We build welding cells for sheet-metal shops and need our own robot cell for laser welding and trimming of flat sheet. It is to be a six-axis arm hung upside down from a portal over a work table, with an operator's console. The control cabinet, laser source, chiller and laser-safe enclosure are ours already.

1. Volume: 60 cells a year. A middle-priced product; downtime matters more than the last saving.
2. Arm: 20 kg payload, 1,811 mm reach to the wrist centre. The last three axes must hold 44, 44 and 22 N m.
3. Speed: at least 150°/s on each of the first three axes and 300°/s on each of the last three.
4. Return to a taught point within 0.1 mm.
5. The table takes standard 1,500 x 3,000 mm sheets with room for clamps, and 10 kN of work and fixtures.
6. Straight seams up to 800 mm in one pass, with the nozzle upright. Sheets may be moved between passes.
7. Sheets are out of flat by up to 8 mm either way. The nozzle must keep its gap.
8. Interfaces: QBH fibre plug, process gas at 20 bar, cooling water at 4 bar, 200 V motor supply.
9. Fibre and hoses must hang clear of the sheet from anywhere around the arm, with pulls up to 300 N.
10. Everything that stands on the floor fits 6.2 x 3.6 m and stays below 3.2 m. We need a 3.3 m clear way at floor level between the uprights to bring the table in.
11. Total mass below 6 t, on a plain concrete floor.
12. The first two axes need mechanical stops that hold if the control fails.
13. Any motor must be changeable while the arm hangs.
14. Fume and spatter: arm body IP54, wrist IP67.
15. The console is used standing, its top no higher than 1.05 m. People will lean on it with 500 N.

---

**What the brief loads**

The worst static case is the arm stretched level with 20 kg. The 44 N m wrist moment puts the payload's centre 0.22 m beyond the wrist. With estimated link masses of 45, 30, 16 and 4 kg, the shoulder (J2) holds 9.81 x (20 x 1.88 + 45 x 0.4 + 30 x 0.85 + 16 x 1.3 + 4 x 1.66) = about 1,060 N m. The elbow joint (J3) holds about 350 N m.

**1. Hang the arm over the middle of the table**

The table is 2,170 x 3,240 mm, which leaves 335 mm beside a standard sheet and 120 mm at each end. Hung over one long side, the arm would have the other 2,170 mm away, beyond its reach. From above the middle it serves both long sides. With the shoulder 1,950 mm above the floor and the nozzle upright on a 6 mm sheet, full stretch covers a radius of about 1,090 mm.

**2. A closed box for the beam**

The beam is 420 x 390 mm, with 12 mm floor and lid and 10 mm webs. When the arm swings across the beam, it twists it. The same plates arranged as an I would be some 400 times softer in twist. At the 3,000 N m peak of J2 the box still turns 0.065 mrad, or 0.16 mm at a nozzle 2.4 m below its centre. Six diaphragms keep the section square at the arm and at the columns. The columns are 420 mm square with 12 mm walls, and 120 mm braces stiffen the portal along the beam.

**3. Level a small plate instead of machining a 5.4 m beam**

Welding distorts the beam's floor. A loose ground plate, 430 x 360 x 24 mm in S355, therefore sits in a window of the robot plate on eight shims and M12 screws. A 4,000 N m tilt pulls 4,000 x 0.15 / 0.1 m² = 6 kN on an outer screw, against 45 kN of preload.

**4. Wires through the joints, hoses from a ring**

Wires outside the arm would snag on fixtures, so J1 to J4 are hollow. J1's motor stands beside its axis and drives a hollow reducer through spur gears. J2 and J3 have hollow motors on their axes. J3 turns 458°, so its wires get a 400 mm tube to twist in: 229° / 0.4 m = 573° a metre, against the cable's 690.

Fibre, gas and water stay outside, where they can be changed with the laser. They hang from a stainless ring of 1,122 mm radius. Its cross bars see (300 + 120) N x 713 mm / 3,125 mm³ = 96 MPa, and about 7 MPa more from their own weight and that of the posts.

**5. Motors and reducers, axis by axis**

| Axis | Motor torque x ratio x efficiency | Gives | Motor speed at rated axis speed |
|---|---|---|---|
| J1 | 9.5 x 124 x 0.8 | 940 N m | 4,030 rpm at 195°/s |
| J2 | 10.5 x 141 x 0.8 | 1,180 N m | 4,110 rpm at 175°/s |
| J3 | 4.8 x 140 x 0.8 | 535 N m | 4,200 rpm at 180°/s |
| J4 | 1.27 x 72.5 x 0.8 | 73 N m | 4,350 rpm at 360°/s |
| J5 | 1.27 x 90 x 0.65 | 74 N m | 5,400 rpm at 360°/s |
| J6 | 1.27 x 50 x 0.65, less the mitre pair's loss | 39 N m | 4,580 rpm at 550°/s |

J5 also carries J6's reaction: 44 + 22 = 66 N m. The reducers of J1 to J4 are rated for 980, 1,225, 600 and 100 N m.

**6. A hollow wrist with its motors in the forearm**

Shafts brought through J4 from the elbow would fill the 50 mm bore that the wires need. Motors at the wrist, each 115 mm long, would make it bulky over the sheet. Both motors therefore lie in the forearm and drive hypoid pairs of 60:1 and 40:1, offset 27 mm to either side. J6 continues through a cross shaft and a mitre pair to a flange with a 50 mm bore. At its 80 N m peak the shaft's 19.2 mm relief sees 58 MPa of torsion and 140 of bending: 310 with the notch, against a fatigue limit of 450.

The nozzle stands 298 mm from the J5 axis, and the pinion acts on a radius of 60 x 1 / 2 = 30 mm, so play along it grows tenfold. Shims or a ground spacer set each hypoid mesh.

**7. Let a short slide follow the sheet**

Moving the whole arm for each ripple would be slow. A 20 mm ball screw slide carries only the laser head, and the insulated nozzle senses the gap. A slip ring in the tool adapter takes the slide's supply across J6.

**8. Stops that bend**

Rigid stops would pass the shock into castings and reducers. J1 has two soft 24 mm S355 pins that overlap across an 81 mm gap. They can bend about 1.02 rad before they pass: 2 x 791 N m x 1.02 = 1,610 J, against an estimated 1,430 J. Cross screws hold them, so they are renewed with the arm in place. J2 uses 22 mm pressed pins.

**Making, at 60 a year**

- Portal, table and pedestal: mostly S235 plate and tube, cut, sawn and welded. They need drilling jigs, but no dies or moulds.
- Base and turret: ductile iron, sand cast, for stiffness near the mounting.
- Upper arm, elbow, forearm, its cover and wrist housing: A356, sand cast, because their mass loads J2. Patterns suit this volume and dies don't. Draft, cores and milling stock follow.
- Spur gears: 16MnCr5, hobbed and case hardened.
- Drive mounts: milled from block, with one dowel in a seat and one in a slot.
- J2 motor cover: moulded PC-ABS, with draft and one direction of draw. Its mould is the hardest tool to justify here.
- Bought: motors, reducers, hypoid and mitre pairs, bearings, seals, slide, slip ring and optics.

**Assembly and service**

1. Weld and paint the portal, table and pedestal.
2. Build the J1 reducer into the turret and bolt it to the base. Add the J1 motor, then J2 and the upper arm, then J3 and the elbow.
3. Build the wrist and its drives into the forearm, set the meshes, and bolt the forearm to the elbow.
4. Thread the harnesses and join them by six plug pairs under the arm cover. To change the J2 or J3 motor, these plugs are drawn back through its tube.
5. On site, erect the portal, shim the levelling plate, and hang the arm. Add ring, duct, table, console and head.

**Check against the brief**

What points 4 and 12 to 14 still call for is not in the model that follows, and holds up its release.

1. Volume: the processes suit 60 a year. Cost: not costed.
2. Payload, reach and wrist moments: met by calculation. Reach is 150 + 790 + 872 = 1,812 mm, and J2 runs at 90% of its rated torque.
3. Speed: met for each axis alone, at 175°/s or more and 360°/s or more. J5 and J6 together are held to a sum of 720°/s.
4. Repeatability: not shown. The J5 mesh is drawn with 0.02 mm of play, which is 0.02 x 298 / 30 = 0.2 mm at the nozzle, and J6 adds its own. Tighter meshes, or a way to hold them on one flank, have to be worked out, then tested. Beam twist counts during hard acceleration.
5. Table: met. One cross rail alone under 10 kN sees about 77 MPa, against 235 for S235.
6. Seam: met. An 800 mm seam 900 mm out ends at a radius of 985 mm. The table's ends are out of reach, so long sheets must be moved.
7. Flatness: travel met, with 10 mm either way; keeping the gap at welding speed is to be tested.
8. Interfaces: fibre socket and motor supply met; gas and water to be tested. At 20 bar a 4 mm protective window would see about 22 MPa, which is high for glass. It is therefore 6 mm thick, which gives 22 x (4/6)² = 10 MPa, and it still needs a pressure test.
9. Hoses: the ring takes the 300 N pull, by calculation, at 103 MPa in its cross bars against a yield of about 200. That the hoses hang clear of the sheet in every pose is to be tested.
10. Space: met, at 5,620 x 3,240 mm, 2,890 mm high, with 3,700 mm between the foot plates.
11. Mass: met by estimate, 5.1 t. The anchors' hold in the floor is open until the buyer gives the slab's thickness and strength.
12. Stops: J1 met by calculation only with its motor off, with a bending test to come. At its rated 940 N m the motor would use up the spare 180 J in 0.19 rad, so stronger pins, or a power cut independent of the control, must be added. J2 missed: whether its pins absorb the overrun isn't shown, and they stop the arm at 102° and 162° from plumb, where it can already have struck the ring or the beam. The turret's pins must move to stop it soon after the controller's 85°. The angle and the overrun's energy have to be worked out, counting how far the pins bend before they hold, and so do the bosses that the casting needs for them. Renewing J2's pins means taking the upper arm off.
13. Motor change: met once a prop is added, but J5 and J6 are slow. Their drive unit must come out of the forearm and the J6 ring gear be refitted. The J2 and J3 brakes leave with their motors, so the arm must first hang plumb or be propped. J4 to J6 lose theirs too, so the head must be tied up. A dead motor can't bring a stretched arm to plumb, so an adjustable 3 kN prop must come with each cell; it isn't in the model yet. Under the elbow it takes 1,060 / 0.79 = 1,340 N for the J2 motor, and under the forearm, 0.4 m beyond J3, 350 / 0.4 = 875 N for the J3 motor.
14. Sealing: IP54 is missed, as the J2 motor's cover has open vents and the upper arm an open pocket by the elbow, with unsealed plugs behind them, and J1's open tube leads to the bare encoder board in the base. J2 needs sealed plugs, perhaps under a larger cover, and a grommet in its tube. The pocket needs a lid with a gasket, and the sloping casting a flat seat for it. Inside the base, J1's tube needs a cap that reaches to the wires' clip, with a grommet there, so that they keep their full length to twist in. The sizes of cover, seat and cap, and the wires' paths through both grommets, have to be worked out. The rest is closed, save the forearm: J4's tube and the passage for the tool's lead open into it, but the motors and plugs there are sealed to IP67. The motors of J1 to J3 are sealed to IP54, J2's all but its plugs. The arm cover has a gasket and ten screws, 98 mm apart along it, where four would leave 390 mm. As the gasket parts the cover from the arm, the screws earth it, on bare metal under their heads. Screw plugs shut the drain holes, and the battery box is sealed. The connector plate is bedded in flange sealant, with bare metal round its screws, as it carries the earth. The wrist's gears have seals and gaskets; their IP67 is to be tested. The wrist's bore is open behind, and the slip ring in it has no IP rating: it needs a sealed one, or a grommet in the lead guide.
15. Console: height met, with its top at 946 mm. The post sees 8 MPa of its 235, but the bending of the 2 mm hood under 500 N has yet to be worked out.

One more trade-off: the controller, not hard stops, keeps J5 within 115° each way, and the arm clear of the ring and columns. Until the turret's pins are moved, it alone keeps J2 within 85° too. At 119° the slide's motor can meet the forearm.

design.py (build123d, millimetres) builds the pieces and their assembly, and ends with product, the parts list, where each made piece names the folder of its shop programs. Part 1 of 5:

FILE: design.py
"""Inverted six-axis laser robot (20 kg, 1811 mm reach) on a two-column portal, with ring, table and pedestal."""
import math
from bisect import bisect
from collections import namedtuple
from functools import cache
from itertools import accumulate

from build123d import *

# ================================================================ how sizes are written
X, Y, Z = Vector(1, 0, 0), Vector(0, 1, 0), Vector(0, 0, 1)
PITCH = {3: 0.5, 4: 0.7, 5: 0.8, 6: 1, 8: 1.25, 10: 1.5, 12: 1.75, 16: 2, 20: 2.5}
TAP_DRILL = {3: 2.5, 4: 3.3, 5: 4.2, 6: 5, 8: 6.8, 10: 8.5, 12: 10.2, 16: 14, 20: 17.5}
CLEARANCE = {3: 3.4, 4: 4.5, 5: 5.5, 6: 6.6, 8: 9, 10: 11, 12: 13.5, 16: 17.5, 20: 22}
COUNTERBORE = {3: 6.5, 4: 7.6, 5: 9.5, 6: 11, 8: 14.5, 10: 17.5, 12: 20, 16: 28, 20: 33}
CAP_HEAD = {3: (5.5, 2.5), 4: (7, 3), 5: (8.5, 4), 6: (10, 5), 8: (13, 6), 10: (16, 8), 12: (18, 10), 16: (24, 14), 20: (30, 17)}  # ISO 4762: head, key
SUNK_HEAD = {4: 8.96, 5: 11.2, 6: 13.44, 8: 17.92, 12: 26.88, 20: 40.32}  # ISO 10642
WASHER = {4: (4.3, 9, 0.8), 8: (8.4, 16, 1.6), 10: (10.5, 20, 2), 12: (13, 24, 2.5)}  # ISO 7089, 300 HV
LEAD, DRAFT, STOCK, FIT, RUN = 0.5, 1.5, 3, 0.02, 0.1  # lead-in chamfer, casting draft, machining stock, play of a pilot, play inside a bought unit
WIDE_FIT, SLIP, PROUD = 0.08, 0.01, 0.2  # play of a pilot over 100 across (H7/f6), play of a journal in its bearing (g5), what a clamped ring stands over its seat
CORD, GLAND = 1.5, (2, 1.15)  # O-rings and the width and depth of their seats: 23% squeeze, 77% fill
BRACKET_THICK, BREAK, SLOT_PLAY = 4, 0.4, 0.5  # BREAK: on cut edges that a hand meets; SLOT_PLAY: what a dowel may lie off the middle of its slot

Holes = namedtuple("Holes", "points way d depth m thread sunk cone reamed blind seat", defaults=(0, 0, 0, 0, False, False, 0))  # way: into the metal
Bore = namedtuple("Bore", "at way steps")  # steps: (diameter, depth from the face)
Flat = namedtuple("Flat", "at way size high")  # a machined face; size: a diameter, or (length, width, corner radius)
Round = namedtuple("Round", "outside inside", defaults=((),))  # steps along z: (diameter, length) or (diameter, length, diameter at its end)
Gear = namedtuple("Gear", "module teeth width")
Key = namedtuple("Key", "width height length sunk")  # DIN 6885 A
Tube = namedtuple("Tube", "w h wall r length")
Plate = namedtuple("Plate", "corners thick")  # corners: (x, y) or (x, y, radius)
Stop = namedtuple("Stop", "d sunk out r over")  # r: from the joint's axis; over: what the pin is larger than its seat
Hypoid = namedtuple("Hypoid", "module teeth inner outer")  # the single-start pinion's axial module; the ring's teeth and their radii
Plug = namedtuple("Plug", "name w h depth")
Motor = namedtuple("Motor", "side flange flats pilot pcd m shaft reach hollow lengths key key_at boss mouth apart plugs")


def frame(at, way):
    """The plane of a face through at, whose normal looks out of the metal."""
    return Plane(at, x_dir=Y if abs(way.X) > 0.9 else X, z_dir=-way)


def polar(r, angle, about=(0, 0)):
    return about[0] + r * math.cos(math.radians(angle)), about[1] + r * math.sin(math.radians(angle))


def spaced(count, first=0):
    return [first + 360 * k / count for k in range(count)]


def circle_of(at, way, pcd, angles):
    return [frame(at, way).from_local_coords(polar(pcd / 2, a)) for a in angles]


def grid(xs, ys, zs):
    return [Vector(x, y, z) for x in xs for y in ys for z in zs]


def both(v, about=0):
    return about - v, about + v


def oblong(length, width, r=0, about=(0, 0)):
    return [(about[0] + i * length / 2, about[1] + j * width / 2, r) for i, j in ((-1, -1), (1, -1), (1, 1), (-1, 1))]


def mirrored(half):
    return [*half, *((x, -y, *r) for x, y, *r in half[::-1])]


def hexagon(across):
    return [polar(across / math.sqrt(3), a) for a in spaced(6)]


def gusset(foot, high, toe, tip, cope):
    return [(cope, 0), (foot, 0), (foot, toe), (tip, high), (0, high), (0, cope)]


def tapped(points, way, m, thread, through=False):
    return Holes([Vector(p) for p in points], way, TAP_DRILL[m], thread if through else thread + math.ceil(2.5 * PITCH[m]), m, thread)


def cleared(points, way, m, depth, sunk=0, cone=False, washer=False):
    return Holes([Vector(p) for p in points], way, CLEARANCE[m], depth, m, 0, sunk, SUNK_HEAD[m] if cone else 0, seat=WASHER[m][1] + 1 if washer else COUNTERBORE[m])


def plain(points, way, d, depth, reamed=False, blind=False):
    return Holes([Vector(p) for p in points], way, d, depth, reamed=reamed, blind=blind)


def dowelled(points, way, dowel):
    """Reamed seats for half the length of these dowels."""
    return plain(points, way, dowel[0], dowel[1] / 2 + 0.5, True, True)


def dowel_slot(pair):
    """The seat of the second of two dowels, drawn out toward the first: its ends, way, width and depth."""
    a, b = pair.points
    return [b + (a - b).normalized() * play for play in both(SLOT_PLAY)], pair.way, pair.d + FIT, pair.depth


def first_of(holes):
    return holes._replace(points=holes.points[:1])


def witness(p, way):
    """A drilled zero mark in the surface at p."""
    return plain([Vector(p) - way], way, 3, 3, blind=True)


def stop_gap(stop):
    """The angle between two stop pins that touch."""
    return 2 * math.degrees(math.asin((stop.d + stop.over) / 2 / stop.r))


def gland(pilot):
    """The step for an O-ring at the mouth of a bore."""
    return pilot + 2 * GLAND[0], GLAND[1]


def length_of(steps):
    return sum(s[1] for s in steps)


def meshed(turn, driver, wheel, line):
    """The turn of a wheel whose gaps take the teeth of a driver; line: the direction from driver to wheel."""
    return line + 180 + 180 / wheel.teeth - (turn - line) * driver.teeth / wheel.teeth


def centres(a, b):
    return a.module * (a.teeth + b.teeth) / 2


# ================================================================ sizes: portal
SPAN, CLEAR, COLUMN, GUSSET_AT = 4660, 2500, 420, 125
FOOT_SIDE, CAP_SIDE, VENT = 960, 730, 80
FOOT_PLATE = Plate(oblong(FOOT_SIDE, FOOT_SIDE, 30), 40)
CAP_PLATE = Plate(oblong(CAP_SIDE, CAP_SIDE, 30), 30)
SADDLE_PLATE = Plate(CAP_PLATE.corners, 25)
CAP_Z = CLEAR - SADDLE_PLATE.thick - CAP_PLATE.thick
COLUMN_CORNER = 30  # outside, as EN 10219 has it for this wall
COLUMN_TUBE = Tube(COLUMN, COLUMN, 12, COLUMN_CORNER, CAP_Z - FOOT_PLATE.thick)  # cold-formed to order, 290 m a year
FOOT_GUSSET, CAP_GUSSET = Plate(gusset(265, 250, 8, 8, 15), 20), Plate(gusset(115, 152, 8, 8, 15), 20)
ANCHOR_HOLES = plain([p for p in grid((-410, 0, 410), (-410, 0, 410), [FOOT_PLATE.thick]) if p.X or p.Y], -Z, 25, FOOT_PLATE.thick)  # M24 floor anchors are drilled and set through them on site
FOOT_EARTH = tapped([(410, 250, FOOT_PLATE.thick)], -Z, 8, 14)  # for the site's earth lead
SEAT_PATTERN, SEAT_DOWELS = [p for p in grid((-310, 0, 310), (-310, 0, 310), [0]) if p.X or p.Y], [(310, 220, 0), (-310, -220, 0)]  # drilled from one jig after welding; the dowels are reamed through both plates once the screws are tight
CAP_HOLES, CAP_DOWELS = cleared(SEAT_PATTERN, Z, 20, CAP_PLATE.thick, cone=True), plain(SEAT_DOWELS, Z, 16, CAP_PLATE.thick, True)
SADDLE_HOLES, SADDLE_DOWELS = tapped(SEAT_PATTERN, Z, 20, SADDLE_PLATE.thick, True), plain(SEAT_DOWELS, Z, 16, SADDLE_PLATE.thick, True)
BEAM_HIGH, BEAM_WALL, BEAM_WEB = 390, 12, 10  # a box of four wide flats: floor, lid and two webs
BEAM_LONG, BEAM_INSIDE = SPAN + CAP_SIDE - 2 * BEAM_WALL, COLUMN - 2 * BEAM_WEB
BEAM_END = Plate(oblong(COLUMN, BEAM_HIGH, 4), BEAM_WALL)
DIAPHRAGM, DIAPHRAGM_HOLE = Plate(oblong(BEAM_INSIDE, BEAM_HIGH - 2 * BEAM_WALL, 30), BEAM_WALL), 160
DIAPHRAGM_AT = [*both(150), *both((SPAN - COLUMN) / 2), *both((SPAN + COLUMN) / 2)]
BEAM_RIB = Plate(gusset(150, 310, 40, 15, 15), 20)
ROBOT_PLATE, BASE_BOLT = Plate(oblong(520, CAP_SIDE, 30), 25), 150
# The arm's seat is a loose, ground plate in a window of the robot plate. It is levelled on shims, so no weld distorts it and the beam is not machined
LEVELLING_SIZE, LEVELLING_SHIM, NUT_BAR = (430, 360), (13, 37, 1), Tube(70, 25, 0, 0, 360)
LEVELLING_PLATE, ROBOT_WINDOW = Plate(oblong(*LEVELLING_SIZE, 12), 24), oblong(*(side + 8 for side in LEVELLING_SIZE), 16)
NUT_BAR_X, LEVELLING_Y = DIAPHRAGM_AT[1] + (DIAPHRAGM.thick + NUT_BAR.w) / 2, (*both(50), *both(BASE_BOLT))  # the tapped bars are welded to floor and diaphragms
LEVELLING_HOLES = cleared(grid(both(NUT_BAR_X), LEVELLING_Y, [0]), Z, 12, LEVELLING_PLATE.thick, cone=True)  # at 45 kN each; the arm's weight and 4000 N m of tilt pull 6 on one
BEAM_SEAT_HOLES, NUT_BAR_HOLES = cleared(LEVELLING_HOLES.points, Z, 12, BEAM_WALL), tapped(grid([0], LEVELLING_Y, [0]), Z, 12, NUT_BAR.h, True)
LEVELLING_TAPS = tapped(grid(both(BASE_BOLT), both(BASE_BOLT), [0]), Z, 16, LEVELLING_PLATE.thick, True)  # 1.4 diameters in S355: each strips at 260 kN, and its screw breaks at 190
BASE_DOWEL = (12, 24)  # one locates the base in a reamed seat, the other clocks it in a slot
LEVELLING_DOWELS = dowelled([(158, 80, 0), (-158, -80, 0)], Z, BASE_DOWEL)
SLOPE = 42  # of the braces and the duct
BRACE_PAD, PAD_BOLT, PAD_Z = Plate(oblong(300, 310, 8), 20), 120, 1740
PAD_HOLES = cleared(grid(both(PAD_BOLT), both(PAD_BOLT), [BRACE_PAD.thick]), -Z, 12, BRACE_PAD.thick, cone=True)  # the pads are tacked to the brace while screwed to column and beam, so that they match
BRACE_RISE = CLEAR - BRACE_PAD.thick - PAD_Z
BRACE = Tube(120, 120, 6, 10, BRACE_RISE / math.sin(math.radians(SLOPE)))
PAD_X = (SPAN - COLUMN) / 2 - BRACE_PAD.thick - BRACE_RISE / math.tan(math.radians(SLOPE))
COLUMN_HOLES = tapped(grid([-COLUMN / 2], both(PAD_BOLT), both(PAD_BOLT, PAD_Z - FOOT_PLATE.thick)), X, 12, COLUMN_TUBE.wall, True)
BEAM_BRACE_HOLES = tapped(grid([*both(PAD_BOLT, PAD_X), *both(PAD_BOLT, -PAD_X)], both(PAD_BOLT), [0]), Z, 12, BEAM_WALL, True)

# cable duct: three folded channels, open toward the portal, mitred along one direction; a strip closes the slanting one
DUCT_DEEP, DUCT_WALL, DUCT_MITRE, DUCT_FOOT, DUCT_KNEE, DUCT_TOP, DUCT_END = 80, 2, 41, 185, 1842, 2682, 505
DUCT_BEND = SPAN / 2 - (DUCT_TOP - DUCT_KNEE) / math.tan(math.radians(SLOPE))
DUCT_RISER = Tube(156, DUCT_DEEP, DUCT_WALL, 0, DUCT_KNEE - DUCT_FOOT)
DUCT_SLANT = Tube(205, DUCT_DEEP, DUCT_WALL, 0, (DUCT_TOP - DUCT_KNEE) / math.sin(math.radians(SLOPE)))
DUCT_RUN = Tube(136, DUCT_DEEP, DUCT_WALL, 0, DUCT_BEND - DUCT_END)
RISER_MITRES, SLANT_MITRES, RUN_MITRES = (0, DUCT_MITRE), (DUCT_MITRE + SLOPE - 90,) * 2, (DUCT_MITRE - 90, 0)
DUCT_BACK = Plate([(x, z + x * math.tan(math.radians(SLANT_MITRES[0]))) for z, s in ((0, 1), (DUCT_SLANT.length, -1)) for x in both(s * (DUCT_SLANT.w / 2 - DUCT_WALL))], DUCT_WALL)
CLEAT, RISER_CLEATS, RUN_CLEATS, DUCT_HOLE = 25, (420, 795, 895, 1220, 1550), (200, 750), 6.5  # square bars inside the duct; the holes allow for their welding

# ring and its hangers
RING_R, RING_Z, HANGER_X = 1122, 2215, 740
RING = Tube(30, 70, 5, 5, 0)
HANGER_ANGLE = math.degrees(math.acos(HANGER_X / RING_R))
HANGER_Y = polar(RING_R, HANGER_ANGLE)[1]
HANGER_PLATE, HANGER_BOLTS = Plate(oblong(200, 260, 8), 12), (70, 100)
HANGER_HOLES = cleared(grid(both(HANGER_BOLTS[0]), both(HANGER_BOLTS[1]), [0]), Z, 10, HANGER_PLATE.thick)
BEAM_HANGER_HOLES = tapped([p + X * x for x in both(HANGER_X) for p in HANGER_HOLES.points], Z, 10, BEAM_WALL, True)
RING_TAB = Plate([(24, -46, 6), (24, 46, 6), (-24, 46, 6), (-24, 11, 6), (-95, 11, 6), (-95, -11, 6), (-24, -11, 6), (-24, -46, 6)], 5)
TAB_HOLES = cleared(grid([0], both(36), [RING_TAB.thick]), -Z, 5, RING_TAB.thick)
RING_HOLES = tapped([(p + Vector(RING_R, 0, RING.h / 2 - RING_TAB.thick)).rotate(Axis.Z, a) for a in (HANGER_ANGLE, 180 - HANGER_ANGLE) for p in TAB_HOLES.points], -Z, 5, RING.wall, True)  # the tabs are tacked to their posts while screwed on here
CROSS_BAR = Tube(30, 25, 0, 0, 2 * HANGER_Y + 30)  # solid: 105 MPa under the ring and a pull of 300 N
BAR_Z = CLEAR - HANGER_PLATE.thick - CROSS_BAR.h
HANGER_POST = Tube(30, 30, 2, 3, BAR_Z - RING_Z - RING.h - RING_TAB.thick)
HANGER_GUSSET = Plate(gusset(130, 120, 5, 5, 6), 5)

# table
TABLE_X, TABLE_Y, RAIL = 2170, 3240, 100
TABLE_FOOT, TABLE_FOOT_AT = Plate(oblong(240, 220, 10), 30), (1075, 1510)
TABLE_ANCHORS = plain(grid([70], both(70), [TABLE_FOOT.thick]), -Z, 17.5, TABLE_FOOT.thick)  # M16 floor anchors
TABLE_EARTH = tapped([(40, 35, TABLE_FOOT.thick)], -Z, 8, 14)  # earth, and the gap sensor's return
RAIL_CAP = Plate(oblong(RAIL, 220, 6), 6)
LOWER_SIDE, UPPER_SIDE = (Tube(RAIL, h, wall, 8, TABLE_Y - 2 * RAIL_CAP.thick) for h, wall in ((120, 6), (100, 8)))
LOWER_CROSS, UPPER_CROSS = (t._replace(wall=6, length=TABLE_X - 2 * RAIL) for t in (LOWER_SIDE, UPPER_SIDE))
FRAME_TOP = TABLE_FOOT.thick + LOWER_SIDE.h + UPPER_SIDE.h
CROSS_AT = [*both((TABLE_Y - RAIL) / 2), *(k * TABLE_Y / 6 for k in range(-2, 3))]
TABLE_TOP, TOP_AT = Plate(oblong(TABLE_X, TABLE_Y / 3 - 0.4), 20), (-TABLE_Y / 3, 0, TABLE_Y / 3)  # three plates, as one exceeds the cutting table
TOP_HOLES = cleared(grid(both((TABLE_X - RAIL) / 2), both(400), [TABLE_TOP.thick]), -Z, 8, TABLE_TOP.thick, cone=True)
SIDE_HOLES = tapped([(0, UPPER_SIDE.h / 2, UPPER_SIDE.length / 2 + y + p.Y) for y in TOP_AT for p in TOP_HOLES.points[:2]], -Y, 8, UPPER_SIDE.wall, True)
TABLE_LUG, LUG_EYE = Plate([(0, 0), (105, 0), (105, 100, 10), (0, 100)], 20), plain([(55, 62, 20)], -Z, 22, 20)

# pedestal and console
PEDESTAL_AT = (-2610, -678)
PEDESTAL_FOOT, PEDESTAL_POST, PEDESTAL_GUSSET = Plate(oblong(350, 350, 10), 20), Tube(115, 115, 4, 8, 795), Plate(gusset(105, 120, 5, 5, 8), 12)
PEDESTAL_ANCHORS = plain(grid(both(140), both(140), [PEDESTAL_FOOT.thick]), -Z, 13.5, PEDESTAL_FOOT.thick)
CONSOLE, CONSOLE_HIGH, CONSOLE_FRONT, CONSOLE_SLOPE, SHEET = 345, 125, 66, 26, 2
PEDESTAL_TOP, PEDESTAL_WAY = Plate(oblong(CONSOLE, CONSOLE, 4), 6), 50
CONSOLE_LINE = [(-CONSOLE / 2, 0), (-CONSOLE / 2, CONSOLE_FRONT), (-CONSOLE / 2 + (CONSOLE_HIGH - CONSOLE_FRONT) / math.tan(math.radians(CONSOLE_SLOPE)), CONSOLE_HIGH), (CONSOLE / 2, CONSOLE_HIGH), (CONSOLE / 2, 0)]
CONSOLE_SIDE = Plate([(*p, 2 * SHEET * bool(p[1])) for p in CONSOLE_LINE], SHEET)
CONSOLE_BAR, CONSOLE_BOLT = 20, 120  # tapped bars inside the console
CONSOLE_BAR_X = (CONSOLE - CONSOLE_BAR) / 2 - SHEET
CONSOLE_HOLES = cleared(grid(both(CONSOLE_BAR_X), both(CONSOLE_BOLT), [0]), Z, 5, PEDESTAL_TOP.thick)
CONSOLE_BAR_HOLES = tapped(grid([0], both(CONSOLE_BOLT), [-CONSOLE_BAR / 2]), Z, 5, 10)

# ================================================================ sizes: arm (X forward, Z away from the mounting face)
J1_TURN, J2_OUT, J2_UP, UPPER_ARM, ELBOW_UP, FOREARM, FLANGE_OUT = 96, 150, 525, 790, 250, 835, 100

# servo motors: z = 0 is the flange's face, the shaft points to +z; lengths: stator, brake, encoder
M23, M17, M12_POWER = Plug("M23 6", 28, 28, 12), Plug("M17 6", 21, 21, 10), Plug("M12 power 6", 18, 18, 9)  # the round plugs are screw-locked and sealed to IP67
M12, M8, M5, SMA = Plug("M12 8", 15, 15, 9), Plug("M8 6", 11, 11, 7), Plug("M5 4", 7, 7, 5), Plug("SMA", 8, 8, 4)
MEGA_FIT, MICRO_FIT = Plug("Mega-Fit 2x3", 18.6, 13.2, 11), Plug("Micro-Fit 2x3", 10.2, 7.2, 6)
J1_MOTOR = Motor(130, 12, 124, 110, 145, 8, 24, 43, 0, (140, 45, 35), Key(8, 7, 28, 4), 27, -50, -1, 17, (M23, M12))
J2_MOTOR = Motor(130, 12, 124, 110, 145, 8, 42, 62, 34, (145, 45, 22), Key(8, 5, 22, 2), 48, -126, 1, 21, (MEGA_FIT, MICRO_FIT))
J3_MOTOR = Motor(100, 10, 94, 80, 115, 6, 42, 56, 34, (125, 30, 18), Key(8, 5, 22, 2), 42, -105, 1, 14, (M17, M12))
SMALL_MOTOR = Motor(60, 6, 58, 50, 70, 4, 11, 30, 0, (68, 27, 20), Key(4, 4, 14, 2.5), 21, -25, -1, 9, (M12_POWER, M8))
MOTOR_SPIGOT, BOSS_LONG = 3, 18

# base
BASE_SIDE, BASE_FOOT, BASE_TOP, BASE_DECK, BASE_R, BASE_WALL = 343, 25, 236, 212, (170, 157), 11
BOX_BACK, BOX_WIDE, BOX_HIGH, WINDOW, WINDOW_Z = -186, 184, 198, (136, 136), 102
J1_PILOT, J1_CARRIER_PCD = 120, 160
# Each stop is a pair of tough, unhardened pins that overlap across their whole gap. An overrun bends both at the root, and they are then renewed.
# The J1 pins slide in their seats, and a cross screw holds each. A bent one is sawn off in the open gap and its stub drawn; both new ones go in through the turret, with the arm in place.
J1_STOP, J2_STOP = Stop(24, 48, 78, 143, -0.04), Stop(22, 60, 34, 133, 0.04)  # H7/f7 and H7/s6
STOP_SCREW_IN = 18  # from the seat's mouth
J1_PIN_TAP = tapped([(J1_STOP.d / 2, 0, J1_STOP.sunk - STOP_SCREW_IN)], -X, 6, J1_STOP.d, True)  # on the pin's neutral axis
J1_RANGE = both(round(180 - stop_gap(J1_STOP), 2), -J1_TURN)  # to the stops; the controller ends at 170 each way
BASE_STOP_BOSS, BASE_STOP_RIB = (oblong(80, 56, 14, (J1_STOP.r + 16, 0)), 178), (50, 60, 171)  # inside, from this z to the deck; outside: depth, width, and x at the foot
BASE_UNDER, BASE_FACE = Flat((-8, 0, 0), Z, (390, 360, 0), 8), Flat((0, 0, BASE_TOP), -Z, 336, 8)
BASE_BACK = Flat((BOX_BACK, 0, WINDOW_Z), X, (200, 220, 0), 12)
BASE_EDGE = Flat((BASE_SIDE / 2 - 1.5, 125, 14), -X, (110, 56, 10), 14)  # where the casting's gate is milled off
BASE_BORE = Bore((0, 0, BASE_TOP), -Z, [(J1_PILOT, BASE_TOP - BASE_DECK + 3)])
BASE_HOLES = cleared(grid(both(BASE_BOLT), both(BASE_BOLT), [BASE_FOOT + 2]), -Z, 16, BASE_FOOT + 2, 2)
BASE_DECK_HOLES = cleared(circle_of((0, 0, BASE_DECK - 2), Z, J1_CARRIER_PCD, spaced(8, 22.5)), Z, 12, BASE_TOP - BASE_DECK + 2, 2)
BASE_DOWELS = dowelled([(p.X, -p.Y, 0) for p in LEVELLING_DOWELS.points], Z, BASE_DOWEL)
BASE_JACK_HOLES = tapped(grid(both(158), both(108), [BASE_FOOT + 2]), -Z, 8, BASE_FOOT + 2 + STOCK, True)
DECK_JACK_HOLES = tapped(circle_of(BASE_BORE.at, -Z, J1_CARRIER_PCD, spaced(4)), -Z, 8, BASE_TOP - BASE_DECK + 2, True)  # they push the reducer off
BASE_STOP_HOLE, BASE_STOP_Z = plain([(J1_STOP.r, 0, BASE_TOP)], -Z, J1_STOP.d, J1_STOP.sunk, True, True), BASE_TOP - STOP_SCREW_IN
BASE_STOP_SCREW = cleared([(BASE_STOP_RIB[2] - (BASE_STOP_Z + STOCK - SUNK_HEAD[6] / 2) * math.tan(math.radians(DRAFT)), 0, BASE_STOP_Z)], -X, 6, 13, cone=True)
PANEL, PANEL_BOLT = Plate(oblong(168, 172, 8), 4), 75  # the connector plate: x across, y toward the turret, z outward; bedded on the base in flange sealant, with bare metal round its screws for the earth
BASE_PANEL_HOLES = tapped(grid([BOX_BACK], both(PANEL_BOLT), both(PANEL_BOLT, WINDOW_Z)), X, 5, 10)
PANEL_HOLES = cleared(grid(both(PANEL_BOLT), both(PANEL_BOLT), [PANEL.thick]), -Z, 5, PANEL.thick)
Fitting = namedtuple("Fitting", "at body flange screws m out back")  # a flanged part on the connector plate
POWER_SOCKET = Fitting((0, -45), (112, 35, 3), (140, 43), grid(both(65), both(16), [0]), 4, 29, 15)  # bulkhead housing size 24 B
SIGNAL_SOCKET = Fitting((50, -3), (23, 23, 11.5), (35, 35), grid(both(14.15), both(14.15), [0]), 3, 20, 13)  # M23 with a square flange
BATTERY_BOX = Fitting((-30, -3), (64, 32, 3), (84, 38), grid(both(37), [0], [0]), 3, 24, 11)
FITTING_FLANGE = 4
PANEL_WINDOWS = [oblong(f.body[0] + 0.6, f.body[1] + 0.6, f.body[2] + 0.3, f.at) for f in (POWER_SOCKET, SIGNAL_SOCKET, BATTERY_BOX)]
EARTH_HOLE, LOCK_WASHER = tapped([(22, 10, 0)], Z, 5, PANEL.thick, True), (5.3, 10, 0.6)
BOARD, BOARD_AT, BOARD_BOLT, BOARD_LIFT = Plate(oblong(124, 44, 2), 1.6), (0, 42), (57, 17), 8
BOARD_HOLES = Holes(grid((-BOARD_BOLT[0], BOARD_BOLT[0]), both(BOARD_BOLT[1]), [BOARD.thick]), -Z, 3.2, BOARD.thick, 3)
PANEL_TAPS = tapped([*(p + Vector(f.at) for f in (SIGNAL_SOCKET, BATTERY_BOX) for p in f.screws),
                     *grid(both(BOARD_BOLT[0], BOARD_AT[0]), both(BOARD_BOLT[1], BOARD_AT[1]), [0])], Z, 3, PANEL.thick, True)
POWER_TAPS = tapped([p + Vector(POWER_SOCKET.at) for p in POWER_SOCKET.screws], Z, POWER_SOCKET.m, PANEL.thick, True)

# cable bracket: it stands beside an axis, its foot on z = 0
BRACKET_LINE, BRACKET_WIDE, BRACKET_BOLT = [(26, 90), (26, 0), (54, 0)], 40, (45, 10)
BRACKET_FEET = cleared(grid([BRACKET_BOLT[0]], both(BRACKET_BOLT[1]), [BRACKET_THICK]), -Z, 5, BRACKET_THICK)
BRACKET_TAP = tapped([(BRACKET_LINE[0][0], -12, 78)], X, 4, BRACKET_THICK, True)

# J1: hollow cycloidal reducer, z = 0 on the base
TURRET_UNDER, TURRET_TOP, J1_CASE_PCD, J1_CASE_PILOT, J1_WHEEL_PCD = 317, 368, 230, 200, 86
J1_LONG = TURRET_UNDER - BASE_TOP
J1_CASE = Round([(256, J1_LONG - 2), (J1_CASE_PILOT - WIDE_FIT, 5)], [(196, 20), (186, J1_LONG - 17)])
J1_CARRIER = Round([(J1_PILOT - WIDE_FIT, 5), (196 - RUN, 22 - RUN), (186 - RUN, 56)], [(62, 40 - RUN), (84, 20 + 2 * RUN), (78, 23 - 2 * RUN)])
J1_INPUT = Round([(84 - RUN, 20), (78 - RUN, 24), (100, 11), (70 - FIT, 4)], [(64, 59)])
J1_WHEEL, J1_PINION, J1_UNIT, J1_MOTOR_ANGLE = Gear(1.5, 108, 16), Gear(1.5, 32, 18), 36.75, 135
J1_MOTOR_AT = (*polar(centres(J1_WHEEL, J1_PINION), J1_MOTOR_ANGLE), TURRET_TOP)
J1_INPUT_Z, J1_WHEEL_Z = BASE_TOP + 35, BASE_TOP + 90
J1_WHEEL_BLANK, J1_PINION_BLANK = Round([(165, 16)], [(70, 16)]), Round([(51, 18), (42, 14)], [(J1_MOTOR.shaft, 32)])
J1_WHEEL_HOLES = cleared(circle_of((0, 0, J1_WHEEL.width), -Z, J1_WHEEL_PCD, spaced(6)), -Z, 5, J1_WHEEL.width, 7)
J1_PINION_SCREW = tapped([(-21, 0, 25)], X, 6, 9, True)
J1_CASE_HOLES = cleared(circle_of((0, 0, 0), Z, J1_CASE_PCD, spaced(8, 22.5)), Z, 12, J1_LONG - 2, 47)
J1_OUTLET = tapped([(J1_CASE.outside[0][0] / 2, 0, 10)], -X, 6, 8)._replace(depth=31)  # at the top as the arm hangs, so that grease from the nipple rises through the reducer
J1_TUBE, J1_TUBE_PCD = Round([(112, 7), (62 - FIT, 40), (60, 95)], [(54, 142)]), 90
J1_TUBE_Z = BASE_TOP - 12
J1_TUBE_HOLES = cleared(circle_of((0, 0, 0), Z, J1_TUBE_PCD, spaced(3, 60)), Z, 5, 7)
J1_TUBE_TAPS = tapped(grid([BRACKET_BOLT[0]], both(BRACKET_BOLT[1]), [0]), Z, 5, 7, True)
J1_SEAL = (60, 72, 7)

# turret
TURRET_R, DRUM_R, DRUM_Y, J2_CASE_PCD, J2_CASE_PILOT, J2_MOTOR_Y = 160, 118, (-90, 10), 204, 186, -15
TURRET_DECK = [(60, -120, 20), (-30, -150, 60), (-192, -98, 8), (-196, 0), (-192, 98, 30), (-85, 180, 40), (60, 130, 20)]
TURRET_WALL = [(J2_OUT - DRUM_R, 338, 8), (J2_OUT + DRUM_R, 338, 30), (J2_OUT + DRUM_R, J2_UP + DRUM_R, DRUM_R), (J2_OUT - DRUM_R, J2_UP + DRUM_R, DRUM_R)]
TURRET_POCKET, TURRET_STEP, DRAIN_AT = oblong(134, 34, 12, (J2_OUT, 394)), 346, (196, -48, 648)
J2_STOP_ANGLE, J2_RANGE = -30, (-102, 162)  # to the stops; the controller ends 2 degrees before each
J2_STOP_GAP = stop_gap(J2_STOP)
TURRET_BRACKET_ANGLE = 225
TURRET_PAD, TURRET_PAD_HOLES = (30, 24, 22), tapped([(45, -162, 334), (-76, -148, 334)], Y, 6, 10)  # on the rim, for the user's equipment
TURRET_STOP_BOSS = [(-140, 46), (-168, 24, 8), (-168.5, 0), (-168, -24, 8), (-140, -46)]  # under the deck: the pin's seat has 13 of wall or more over its whole length
TURRET_FACE, TURRET_SEAT = Flat((0, 0, TURRET_UNDER), Z, 344, 10), Flat((-87, 55, TURRET_TOP), -Z, (200, 250, 10), 10)
DRUM_FACE, DRUM_BACK = Flat((J2_OUT, DRUM_Y[0], J2_UP + 4), Y, (250, 250, 0), 8), Flat((J2_OUT, DRUM_Y[1], J2_UP + 4), -Y, (250, 250, 0), 8)
DRAIN_FACE = Flat(Vector(DRAIN_AT) - Y * 6, -Z, (60, 52, 0), 8)
J1_CHAMBER = Bore((0, 0, TURRET_UNDER), Z, [gland(J1_CASE_PILOT), (J1_CASE_PILOT, 6), (172, 29), (J1_SEAL[1], 29 + J1_SEAL[2]), (63, 62)])
J1_MOTOR_BORE = Bore(J1_MOTOR_AT, -Z, [gland(J1_MOTOR.pilot), (J1_MOTOR.pilot, 4), (56, 45)])
J2_BORE = Bore((J2_OUT, DRUM_Y[0], J2_UP), Y, [(J2_CASE_PILOT, 46)])
J2_MOTOR_BORE = Bore((J2_OUT, DRUM_Y[1], J2_UP), -Y, [(168, DRUM_Y[1] - J2_MOTOR_Y), (J2_MOTOR.pilot, 56)])
TURRET_CASE_HOLES = tapped(circle_of((0, 0, TURRET_UNDER), Z, J1_CASE_PCD, spaced(8, 22.5)), Z, 12, 21)
TURRET_EYE_HOLES = tapped(circle_of((0, 0, TURRET_UNDER), Z, 292, (-45, -20, 50)), Z, 8, 40, True)  # for lifting eyes and equipment
TURRET_STOP_HOLE = plain([(-J1_STOP.r, 0, TURRET_UNDER)], Z, J1_STOP.d, TURRET_TOP - TURRET_UNDER, True)
TURRET_STOP_SCREW = cleared([(*TURRET_STOP_BOSS[2], TURRET_UNDER + STOP_SCREW_IN)], X, 6, 15, cone=True)
TURRET_PIN_WAY = plain([(*polar(J1_STOP.r, 210), TURRET_UNDER)], Z, J1_STOP.d + 1, TURRET_TOP - TURRET_UNDER + 5)  # over the base's pin at 150 degrees from mid travel
J1_MOTOR_HOLES = tapped(circle_of(J1_MOTOR_AT, -Z, J1_MOTOR.pcd, spaced(4)), -Z, 8, 15)
TURRET_BRACKET_HOLES = tapped([Vector(p.X, p.Y, TURRET_TOP).rotate(Axis.Z, TURRET_BRACKET_ANGLE) for p in BRACKET_FEET.points], -Z, 5, 10)
J1_GREASE_HOLES = tapped([(-22, -62, TURRET_TOP), (-72, -26, TURRET_TOP)], -Z, 6, 22, True)  # fill and drain
DRUM_CASE_HOLES = tapped(circle_of(J2_BORE.at, Y, J2_CASE_PCD, spaced(12, 15)), Y, 10, 20)
DRUM_STOP_HOLES = plain([Vector(J2_BORE.at) + (Z * J2_STOP.r).rotate(Axis.Y, J2_STOP_ANGLE + a) for a in (J2_RANGE[0] - J2_STOP_GAP, J2_RANGE[1] + J2_STOP_GAP)], Y, J2_STOP.d, J2_STOP.sunk, True, True)
J2_MOTOR_HOLES = tapped(circle_of((J2_OUT, J2_MOTOR_Y, J2_UP), -Y, J2_MOTOR.pcd, spaced(4, 45)), -Y, 8, 15)
DRAIN_HOLE, DRAIN_WAY = tapped([DRAIN_AT], -Z, 10, 14), plain([DRAIN_AT], -Z, 6, 46)  # lets out what grease passes the J2 reducer's input seal

# motor cover: z = 0 on the drum, x forward
COVER_SHAPE, COVER_LONG, COVER_WALL, COVER_LUG = (-95, 71, 71, 38), 256, 3, 4.5  # back, front, half height, chamfer
COVER_TAPER = COVER_LONG * math.tan(math.radians(1.1))  # the mould's draft
COVER_HOLES = cleared(grid((-88, 64), both(65), [COVER_LUG]), -Z, 5, COVER_LUG)
COVER_VENTS = [oblong(76, 4, 2, (sum(COVER_SHAPE[:2]) / 2, y)) for out in (16, 28, 40) for y in both(out)]  # the motor's heat leaves through the far end
COVER_LIP = 2  # the flange stands out all round, for the fillet at the foot of the wall
COVER_NOTCH = [(-31, -1), (31, -1), (28, 44, 12), (-28, 44, 12)]
DRUM_COVER_HOLES = tapped([(J2_OUT + p.X, DRUM_Y[1], J2_UP + p.Y) for p in COVER_HOLES.points], -Y, 5, 12)

# J2: coaxial cycloidal reducer, z = 0 on the upper arm
ARM_FACE, ARM_SEAT, J2_CARRIER_D, J2_CARRIER_PCD, J2_RATIO = -126, -129, 170, 124, 141
GUIDE_WAY = 32  # the bore of carrier and encoder
J2_CASE = Round([(226, 33), (J2_CASE_PILOT - WIDE_FIT, 38)], [(J2_CARRIER_D + RUN, 20), (160, 51)])
J2_CARRIER = Round([(J2_CARRIER_D - WIDE_FIT, 26 - RUN), (160 - RUN, 51)], [(GUIDE_WAY, 10), (60, 30 + 2 * RUN), (54, 37 - 3 * RUN)])
J2_INPUT = Round([(60 - RUN, 30), (54 - RUN, 42)], [(J2_MOTOR.hollow, 41), (J2_MOTOR.shaft, 31)])
J2_CASE_HOLES = cleared(circle_of((0, 0, 0), Z, J2_CASE_PCD, spaced(12, 15)), Z, 10, 33, 14)
# The still tube inside each hollow motor is bonded into a turned flange that is piloted in the encoder; its far end runs in a plain bush in the carrier
GUIDE_TUBE, GUIDE_PCD, GUIDE_PILOT, GUIDE_RIM = (28, 1.5), 48, 8, 3
GUIDE_FLANGE = Round([(GUIDE_WAY - 2 * FIT, GUIDE_PILOT), (60, GUIDE_RIM)], [(GUIDE_TUBE[0] + RUN, GUIDE_PILOT + GUIDE_RIM)])
GUIDE_BEARING = (GUIDE_TUBE[0] + 2 * RUN, GUIDE_WAY, 7)
GUIDE_BUSH = Round([(24.9, 8), (27.6, 2)], [(22, 10)])  # guards the harness at each covered mouth
GUIDE_GROMMET = Round([(25.2, 8), GUIDE_BUSH.outside[1]], [(12.5, 10)])  # shuts the open rear mouth of the J3 tube, and grips the sleeve of the loop outside
GUIDE_HOLES = cleared(circle_of((0, 0, GUIDE_PILOT + GUIDE_RIM), -Z, GUIDE_PCD, spaced(3, 60)), -Z, 4, GUIDE_RIM)
J2_TUBE_LONG = J2_MOTOR_Y + sum(J2_MOTOR.lengths) + GUIDE_RIM - ARM_SEAT - 1
J2_CLIP_Z = -168

# upper arm, about J2; rows: z, outer y, inner y, half width, fullness
ARM_ROWS = [(0, -226, -134, 100, 3.5), (80, -243, -137, 95, 4), (150, -262, -142, 81, 4.5), (220, -268, -145, 70, 5), (440, -268, -145, 68, 5), (655, -268, -145, 67, 5),
            (700, -258, -141, 69, 4.5), (750, -228, -138, 71, 4), (790, -202, -136, 70, 3.5), (825, -178, -136, 58, 3), (848, -160, -136, 34, 2.5), (858, -148, -138, 12, 2)]
ARM_ROOM = [(110, -238, -151, 74, 4), (150, -250, -153, 70, 5), (220, -257, -156, 59, 7), (440, -257, -156, 57, 7), (655, -257, -156, 56, 7),
            (700, -242, -153, 58, 5), (750, -213, -150, 60, 4), (790, -190, -149, 56, 3.5), (816, -172, -149, 40, 3)]  # squarer than the skin, so that the corners are no heavier than the walls that feed them; the wall swells round the pocket
ARM_HUB = [(0, -120), (114, -120), (114, -150, 30), (92, -230, 12), (0, -234)]  # radius, y
ARM_DISC = [(0, -120), (99, -120), (99, -151, 6), (0, -162)]
RECESS, RECESS_FLOOR = [(-78, -78, 78), (78, -78, 78), (78, 72, 16), (-78, 72, 16)], -178
CABLE_WAY = [(-100, -18, 5), (-168, -18, 12), (-168, 80, 10), (-205, 100, 10), (-205, 145, 5), (-157, 145, 5), (-140, 95, 20), (-137, 45, 20), (-100, 18, 5)]  # y, z
ARM_PAD_Y, ARM_PAD_Z, ARM_PAD, ARM_WINDOW_R = -270, 432, (436, 96), 30
ARM_WINDOWS = [(ARM_PAD_Z, 160), *((z, 76) for z in both(157, ARM_PAD_Z))]  # z and length, over the plugs and the two clips; the bridges between them close the section against J1's twist
ARM_POCKET, ARM_POCKET_R = [(-170, 694, 18), (-300, 694, 18), (-300, 770, 18), (-170, 770, 18)], 16  # the arm's twist flows round these corners
ARM_COVER = Plate(oblong(ARM_PAD[1], ARM_PAD[0], 8), 3)
ARM_COVER_HOLES = cleared(grid(both(39), (-195, -97.5, 0, 97.5, 195), [ARM_COVER.thick]), -Z, 5, ARM_COVER.thick)
ARM_GASKET_WINDOW = oblong(62, 392, 31)  # one opening round all three windows
J3_FACE, J3_CASE_PCD, J3_CASE_PILOT, J3_CASE_ANGLES = -128, 174, 150, [a for a in spaced(12, 15) if a not in (225, 315)]
ARM_HUB_FACE, ARM_DISC_FACE = Flat((0, ARM_FACE, 0), -Y, 320, 10), Flat((0, J3_FACE, UPPER_ARM), -Y, 210, 10)
ARM_PAD_FACE = Flat((0, ARM_PAD_Y, ARM_PAD_Z), Y, (110, 450, 0), 8)
ARM_HUB_BORE, ARM_DISC_BORE = Bore((0, ARM_FACE, 0), -Y, [(J2_CARRIER_D, ARM_FACE - ARM_SEAT)]), Bore((0, J3_FACE, UPPER_ARM), -Y, [(J3_CASE_PILOT, 6)])
ARM_HUB_HOLES = cleared(circle_of((0, RECESS_FLOOR - 4, 0), Y, J2_CARRIER_PCD, spaced(12, 90)[1:]), Y, 12, ARM_SEAT - RECESS_FLOOR + 4, 6, washer=True)  # at 50 kN each: 160 MPa under the washers, and they slip at 5100 N m; the cable way takes the twelfth place
ARM_DISC_HOLES = cleared(circle_of((0, -160, UPPER_ARM), Y, J3_CASE_PCD, J3_CASE_ANGLES), Y, 8, 32, 14, washer=True)  # at 22 kN: 160 MPa, 2850 N m
ARM_PAD_HOLES = tapped([(p.X, ARM_PAD_Y, ARM_PAD_Z + p.Y) for p in ARM_COVER_HOLES.points], Y, 5, 9)
ARM_STOP_HOLE = plain([Y * ARM_FACE + (Z * J2_STOP.r).rotate(Axis.Y, J2_STOP_ANGLE)], -Y, J2_STOP.d, J2_STOP.sunk, True, True)
ARM_CLIP_Y, ARM_CLIP_Z = -155, (275, 590, 390)  # two clips and the earth bond
ARM_CLIP_SEATS = [Bore((0, ARM_CLIP_Y - 5, z), Y, [(44, 5)]) for z in ARM_CLIP_Z]
ARM_DRAINS = tapped(grid(both(22), [-158], (420, 480)), Y, 8, 14, True)  # under the middle window, as they also hold the casting on the machine; each is then plugged
ARM_CLIP_HOLES, BOND_WASHER = tapped(grid([-12], [ARM_CLIP_Y], ARM_CLIP_Z), Y, 4, 10, True), (4.3, 8, 0.5)
RECESS_BOSSES, RECESS_RIB = [((0, 0, 0), 44, 18), ((-32, 0, -16), 20, 16)], 10  # place, diameter, height; the rib between them
ARM_TONGUE, ARM_BOSS, ARM_BOSS_D = (oblong(14, 52, 3, (-261, 670)), 26), (73, -168, 682), 22  # a pad from the cover to the pocket, and a boss on the front edge
ARM_SPOT, ARM_SPOT_HOLES = 22, tapped([(-20, -261, 124), (8, -268, 162)], Y, 6, 10)  # two raised spots on the outer face, with blanking screws
ARM_USER_HOLES = [ARM_SPOT_HOLES, tapped([ARM_BOSS], -X, 6, 10), tapped([(102, -195, 0)], -X, 8, 13)]  # for the user's equipment

# J3: coaxial cycloidal reducer, its case on the upper arm and its carrier in the elbow
ELBOW_SIDE, ELBOW_SEAT, J3_MOTOR_Y, J3_CARRIER_D, J3_CARRIER_PCD, J3_RATIO = -88, -62, -35, 148, 122, 141
J3_CARRIER_ANGLES = [a + b for a in spaced(4) for b in both(17)]
J3_CASE = Round([(J3_CASE_PILOT - WIDE_FIT, 5), (192, 37)], [(138, 22), (J3_CARRIER_D + RUN, 20)])
J3_CARRIER = Round([(138 - RUN, 20 + RUN), (J3_CARRIER_D - WIDE_FIT, 49 - RUN)], [(GUIDE_WAY, 8), (60, 25 + 2 * RUN), (54, 36 - 2 * RUN)])
J3_INPUT = Round([(60 - RUN, 25), (54 - RUN, 37)], [(J3_MOTOR.hollow, 31), (J3_MOTOR.shaft, 31)])
J3_CARRIER_Y = ELBOW_SEAT - length_of(J3_CARRIER.outside)
J3_TUBE_LONG = 400  # it stands out behind the motor, to give the wires this length to twist in

# elbow, about J3; outlines: x, z
ELBOW_PARTING, ELBOW_FRONT, ELBOW_BACK, ELBOW_R = -44, 190, 120, 88
ELBOW_PLATE = [(-ELBOW_R, -ELBOW_R, ELBOW_R), (112, -ELBOW_R, 14), (187, 60, 30), (187, 200, 8), (82, 200, 8), (82, ELBOW_R, 20), (-ELBOW_R, ELBOW_R, ELBOW_R)]
BARREL = [(-102, 44), (ELBOW_PARTING, 106), (40, 103), (104, 42)]  # y, half height
CHEEK, CHEEK_BACK = [(-106, 46), (ELBOW_PARTING, 110), (-36, 108)], 76
ELBOW_SHELF, ELBOW_NECK = (72, 122, 132), (110, 175, 72)  # z from, z to, y to
NECK_ROOM, CHEEK_ROOM = oblong(42, 76, 12, (154, 128)), oblong(28, 76, 8, (102, ELBOW_UP))
ELBOW_POCKETS = [oblong(34, 66, 8, (x, 136)) for x in (111, 159)]
J4_CASE_PCD, J4_CASE_PILOT, J4_CARRIER_PCD, J4_WHEEL_PCD, J4_SEAL = 146, 132, 94, 71, (54, 65, 7)
J4_WHEEL, MOTOR_PINION, J4_UNIT = Gear(1, 116, 10), Gear(1, 24, 11), 15
J4_MOTOR_AT = (ELBOW_BACK, centres(J4_WHEEL, MOTOR_PINION), ELBOW_UP)
ELBOW_SIDE_FACE, ELBOW_MOTOR_FACE = Flat((0, ELBOW_SIDE, 0), Y, 200, 8), Flat((0, J3_MOTOR_Y, 0), -Y, 156, 8)
ELBOW_FRONT_FACE, ELBOW_BACK_FACE = Flat((ELBOW_FRONT, 15, 215), -X, (250, 310, 0), 10), Flat((ELBOW_BACK, 61, 215), X, (164, 310, 10), 10)
J3_BORE, J3_MOTOR_BORE = Bore((0, ELBOW_SIDE, 0), Y, [(J3_CARRIER_D, ELBOW_SEAT - ELBOW_SIDE)]), Bore((0, J3_MOTOR_Y, 0), -Y, [(J3_MOTOR.pilot, 29)])
J4_CHAMBER = Bore((ELBOW_FRONT, 0, ELBOW_UP), -X, [gland(J4_CASE_PILOT), (J4_CASE_PILOT, 36), (123, 56), (J4_SEAL[1], 56 + J4_SEAL[2]), (56, 79)])
J4_MOTOR_BORE = Bore(J4_MOTOR_AT, X, [gland(SMALL_MOTOR.pilot), (SMALL_MOTOR.pilot, 4), (30, 32)])
ELBOW_CARRIER_HOLES = cleared(circle_of(J3_MOTOR_BORE.at, -Y, J3_CARRIER_PCD, J3_CARRIER_ANGLES), -Y, 10, J3_MOTOR_Y - ELBOW_SEAT, 13, washer=True)  # at 35 kN each: 160 MPa under the washers, and they slip at 2550 N m
J3_MOTOR_HOLES = tapped(circle_of(J3_MOTOR_BORE.at, -Y, J3_MOTOR.pcd, spaced(4, 45)), -Y, 6, 13)
ELBOW_CASE_HOLES = tapped(circle_of(J4_CHAMBER.at, -X, J4_CASE_PCD, spaced(8, 22.5)), -X, 6, 15)
J4_MOTOR_HOLES = tapped(circle_of(J4_MOTOR_AT, X, SMALL_MOTOR.pcd, spaced(4, 45)), X, 4, 8)
J4_GREASE_HOLES = tapped([(ELBOW_BACK, 30, ELBOW_UP + 44), (ELBOW_BACK, 0, ELBOW_UP - 48)], X, 6, 14, True)  # fill and vent
ELBOW_CLIP_HOLE, ELBOW_BRACKET_Z = tapped([(ELBOW_BACK, 105, 108)], X, 4, 13, True), ELBOW_UP + 10  # a cable bracket and a post hold the next clip on the J4 axis
ELBOW_BRACKET_HOLES = tapped([(ELBOW_BACK, p.Y, ELBOW_BRACKET_Z + p.X) for p in BRACKET_FEET.points], X, 5, 8)
ELBOW_BOX_HOLES = tapped(grid([ELBOW_FRONT], (10, 115), [82]), -X, 5, 11)
ELBOW_USER_HOLES = tapped([(x, ELBOW_SIDE + 2, z) for x, z in ((135, 20), (160, 82), (102, 45))], Y, 8, 14)  # for the user's equipment
ELBOW_LUGS, ELBOW_LUG_Y, ELBOW_LUG_Z = [(-8, 50), (46, 26)], -72, 112  # two lugs on the rim of the J3 seat: x, width
ELBOW_LUG_HOLES = tapped(grid((-20, 4, 46), [ELBOW_LUG_Y], [ELBOW_LUG_Z - (ELBOW_PARTING - ELBOW_LUG_Y) * math.tan(math.radians(DRAFT))]), -Z, 6, 10)  # for the user's equipment, with blanking screws
ELBOW_BOX_Y, ELBOW_BOX_Z, ELBOW_BOX_DEEP, ELBOW_BOX_GAP, ELBOW_BOX_SIDE = (-8, 205), (-68, 90), 85, 9, 6  # the near side ends at this z
ELBOW_BOX_NOTCH = (20, 54, 56)  # in its front: y from, y to, and the z of its floor

# J4: hollow cycloidal reducer, z = 0 on the forearm
FOREARM_BACK, J4_PILOT = -625, 72
J4_OUT = FOREARM + FOREARM_BACK
J4_CASE = Round([(160, 15), (J4_CASE_PILOT - WIDE_FIT, 34)], [(116, 15), (110, 34)])
J4_CARRIER = Round([(J4_PILOT - FIT, 4), (116 - RUN, 20 - RUN), (110 - RUN, 34)], [(54, 20 - RUN), (73, 15 + 2 * RUN), (68, 23 - 2 * RUN)])
J4_INPUT = Round([(73 - RUN, 15), (68 - RUN, 23), (80, 8), (60 - FIT, 3)], [(56, 49)])
J4_CASE_HOLES = cleared(circle_of((0, 0, 0), Z, J4_CASE_PCD, spaced(8, 22.5)), Z, 6, 15, 7)
J4_CARRIER_HOLES = cleared(circle_of((0, 0, 58), -Z, J4_CARRIER_PCD, spaced(6)), -Z, 6, 58, 7)
J4_WHEEL_BLANK = Round([(118, 10)], [(60, 10)])
J4_WHEEL_HOLES = cleared(circle_of((0, 0, J4_WHEEL.width), -Z, J4_WHEEL_PCD, spaced(4, 45)), -Z, 4, J4_WHEEL.width, 4)
J4_TUBE = Round([(68, 3), (54 - FIT, 94)], [(50, 97)])
MOTOR_PINION_BLANK, MOTOR_PINION_SCREW = Round([(26, 11), (20, 7)], [(SMALL_MOTOR.shaft, 18)]), tapped([(-10, 0, 14.5)], X, 3, 4.5, True)

# forearm, about the wrist centre; rows: x, z of the back, z of the belly, half width, fullness
FOREARM_ROWS = [(-628, -56, 56, 57, 2), (-595, -54, 60, 58, 2.2), (-545, -48, 86, 65, 3.5), (-485, -46, 111, 68, 5), (-410, -46, 128, 68, 6), (-240, -46, 128, 68, 6),
                (-120, -46, 128, 70, 6), (-30, -46, 128, 78, 6), (80, -46, 128, 79, 6)]
FOREARM_NOSE, SEAM, COVER_END, FOREARM_FLOOR, LEDGE, WRIST_FACE = 79, 92, -492, 38, 81, 60
LABEL_PAD, LABEL_Y, LABEL_DRAFT = oblong(86, 58, 5, (-318, 44)), 69.5, 20
FOREARM_FACET = [(22, -50), (74, 12), (100, 12), (100, -50)]  # y, z
SCOOP = [(-268, -70), (-186, 22, 60), (-128, 56.5, 90), (120, 56.5), (120, -70)]  # x, z
PASSAGE = [(0, -39), (22, -38, 6), (52, 2, 8), (32, 25, 6), (0, 26)]  # y, z of one half
MOTOR_ROOM = [(-478, 41, 5), (-180, 41, 5), (-172, 50, 5), (-157, 54, 5), (-157, 81, 3), (-76, 81, 3), (-70, 84, 3), (-40, 84, 3), (-40, 140, 5), (-478, 140, 5)]  # x, z
REAR_ROOM = [(-606, -26, 26, 26, 2), (-585, -36, 44, 40, 2), (-545, -34, 74, 52, 2.2), (-505, -30, 85, 57, 2.3), (-470, -28, 86, 58, 2.3)]
ROOM_WIDE, GEAR_ROOM = 114, 126
ROLLER_RING, WRIST_SEAL, RETAINER_PCD = (70, 100, 13), (80, 92, 5), 108  # crossed roller bearing RB 7013
SHAFT_BEARING, CROSS_BEARING, CROSS_RINGS = (10, 22, 6), (20, 42, 15), (15, 12)  # 6900-2RS; 32004 X and the widths of its cone and cup: 0.4 and 7 kN at peak torque, of 1.3 and 27 static
# 7201 B, back to back: J5 has two in tandem at each end. At 66 N m on its mesh they carry 2 kN of thrust and 0.9 across, for 11000 h at a mean 90 degrees a second.
# Block and spacers are all steel, so the preload stays as it was set when the forearm warms
PINION_BEARING, PINION_ROWS = (12, 32, 10), (2, 1)
SHAFT_SEAT, PINION_SEAT, CROSS_SEAT = SHAFT_BEARING[1] - 0.01, PINION_BEARING[1] - 0.01, CROSS_BEARING[1] - 0.02  # M7, M7 and N7, each against a shoulder
SPUR_WHEEL, J5_WHEEL, J5_TRAIN, J6_TRAIN = Gear(1, 30, 10), Gear(1, 36, 10), 248, 270
J5_HYPOID, J6_HYPOID, HYPOID_OFFSET, HYPOID_R = Hypoid(1, 60, 46, 60), Hypoid(1.6, 40, 43, 56), 27, 6.5  # the pinions' offset and pitch radius
ADDENDUM, DEDENDUM, FLANK_PLAY = 1, 1.25, 0.01
# Each mesh is set by the height of its own ring: J5 on two shims, J6 on a spacer that is ground to measure. 0.01 of height is 0.007 of play; 0.01 of play is 0.1 at the nozzle through J5, 0.05 through J6
J5_TIPS, J6_RING_Z = 92, 106  # the rings face each other; each pinion is 2 deep in its own and 1 clear of the other
J5_PINION_AT, J6_PINION_AT = (HYPOID_OFFSET, J5_TIPS - ADDENDUM + HYPOID_R), (-HYPOID_OFFSET, J6_RING_Z + ADDENDUM - HYPOID_R)  # y, z
J5_MOTOR_AT = polar(centres(MOTOR_PINION, J5_WHEEL), J5_TRAIN, J5_PINION_AT)
SHAFT_AT = polar(centres(SPUR_WHEEL, SPUR_WHEEL), J6_TRAIN, J6_PINION_AT)
J6_MOTOR_AT = polar(centres(MOTOR_PINION, SPUR_WHEEL), 0, SHAFT_AT)
BLOCK_X, MOTOR_PLATE_X, GEAR_BLOCK_X = (-156, -62), (-196, -186), (-358, -315)
BLOCK_WIDE, BLOCK_SEAT, BLOCK_TOP, BLOCK_SHOULDER = 98, 78, 119, (40, 116)
BLOCK = [(s * y, z) for s in (1, -1) for y, z in ((BLOCK_WIDE / 2, BLOCK_SEAT), (BLOCK_WIDE / 2, BLOCK_SHOULDER[1]), BLOCK_SHOULDER, (BLOCK_SHOULDER[0], BLOCK_TOP))[::s]]
STAND_FOOT, STAND_WIDE, STAND_TOP, EAR_TOP, EAR_BOLT = 108, 89, 103, 87, 49.5  # gear block
STAND_BLANK = oblong(STAND_FOOT, STAND_TOP - FOREARM_FLOOR, 0, (0, (STAND_TOP + FOREARM_FLOOR) / 2))
STAND = [(s * wide / 2, z) for s in (1, -1) for wide, z in ((STAND_FOOT, FOREARM_FLOOR), (STAND_FOOT, EAR_TOP), (STAND_WIDE, EAR_TOP), (STAND_WIDE, STAND_TOP))[::s]]
FOREARM_SEAM_FACE, FOREARM_REAR_FACE = Flat(((COVER_END + 100) / 2, 0, SEAM), -Z, (100 - COVER_END, 190, 0), 34), Flat((FOREARM_BACK, 0, 0), X, 130, 10)
FOREARM_FLOOR_FACE, FOREARM_LEDGE_FACE = Flat((-326, 0, FOREARM_FLOOR), -Z, (296, 110, 7), 54), Flat((-115, 0, BLOCK_SEAT), -Z, (110, 110, 10), SEAM - BLOCK_SEAT)
FOREARM_WRIST_FACE = Flat((0, 0, WRIST_FACE), Z, 216, 8)
GEAR_ROOM_FLOOR = Flat((0, 0, LEDGE - PROUD), -Z, GEAR_ROOM, SEAM - LEDGE + 1)
J5_BORE = Bore(GEAR_ROOM_FLOOR.at, -Z, [(ROLLER_RING[1], ROLLER_RING[2] - PROUD), (WRIST_SEAL[1], 19 - PROUD), (82, 25)])
FOREARM_MOUTH, FOREARM_DOWEL = (78, 9), (6, 16)  # cored clear of the carrier's spigot: two dowels, reamed in a jig that locates in the J5 bore, centre and clock the forearm; the carrier is ordered with a seat for one and a slot for the other
FOREARM_DOWELS = dowelled(circle_of((FOREARM_BACK, 0, 0), X, J4_CARRIER_PCD, spaced(2, 90)), X, FOREARM_DOWEL)
J4_CARRIER_DOWELS = dowelled(circle_of((0, 0, J4_CARRIER.outside[0][1]), Z, J4_CARRIER_PCD, spaced(2, 90)), Z, FOREARM_DOWEL)
FOREARM_REAR_HOLES = tapped(circle_of((FOREARM_BACK, 0, 0), X, J4_CARRIER_PCD, spaced(6)), X, 6, 15)
COVER_PATTERN = [*grid((-440, -335, -230, -125), both(61.5), [SEAM]), *circle_of((0, 0, SEAM), -Z, 140, (-90, 0, 90))]
FOREARM_COVER_TAPS = tapped(COVER_PATTERN, -Z, 4, 10)
FOREARM_COVER_HOLES = cleared([p + Z * 8 for p in COVER_PATTERN], -Z, 4, 8)
SCALLOP, SCALLOPS = 8, [(p, Vector(max(p.X, 0), p.Y).normalized()) for p in FOREARM_COVER_HOLES.points]
SCALLOP_WALL = 5  # a boss inside the cover backs each scallop
# The motor plate is the rear wall of the grease room. A square nitrile ring, bonded into a groove all round its edge, is squeezed by 15 to 20% against seats that are milled
# in the forearm and in a rib of the cover, and bridges 0.2; a dab of sealant closes the two places where the gasket meets it
BULKHEAD_WIDE, BULKHEAD_TOP, BULKHEAD_R, BULKHEAD_GAP, BULKHEAD_X = 117.6, 108, 4, 0.2, sum(MOTOR_PLATE_X) / 2
BULKHEAD_SEAT, BULKHEAD_CORD, BULKHEAD_GROOVE = (26, BULKHEAD_WIDE + 2 * BULKHEAD_GAP, 7), 4, (6, 3.2)
BULKHEAD, BULKHEAD_ROOT, BULKHEAD_SEAL = (oblong(BULKHEAD_WIDE - 2 * inset, BULKHEAD_TOP - FOREARM_FLOOR - 2 * inset, BULKHEAD_R - inset, (0, (BULKHEAD_TOP + FOREARM_FLOOR) / 2))
                                          for inset in (0, BULKHEAD_GROOVE[1], BULKHEAD_GROOVE[1] - BULKHEAD_CORD))
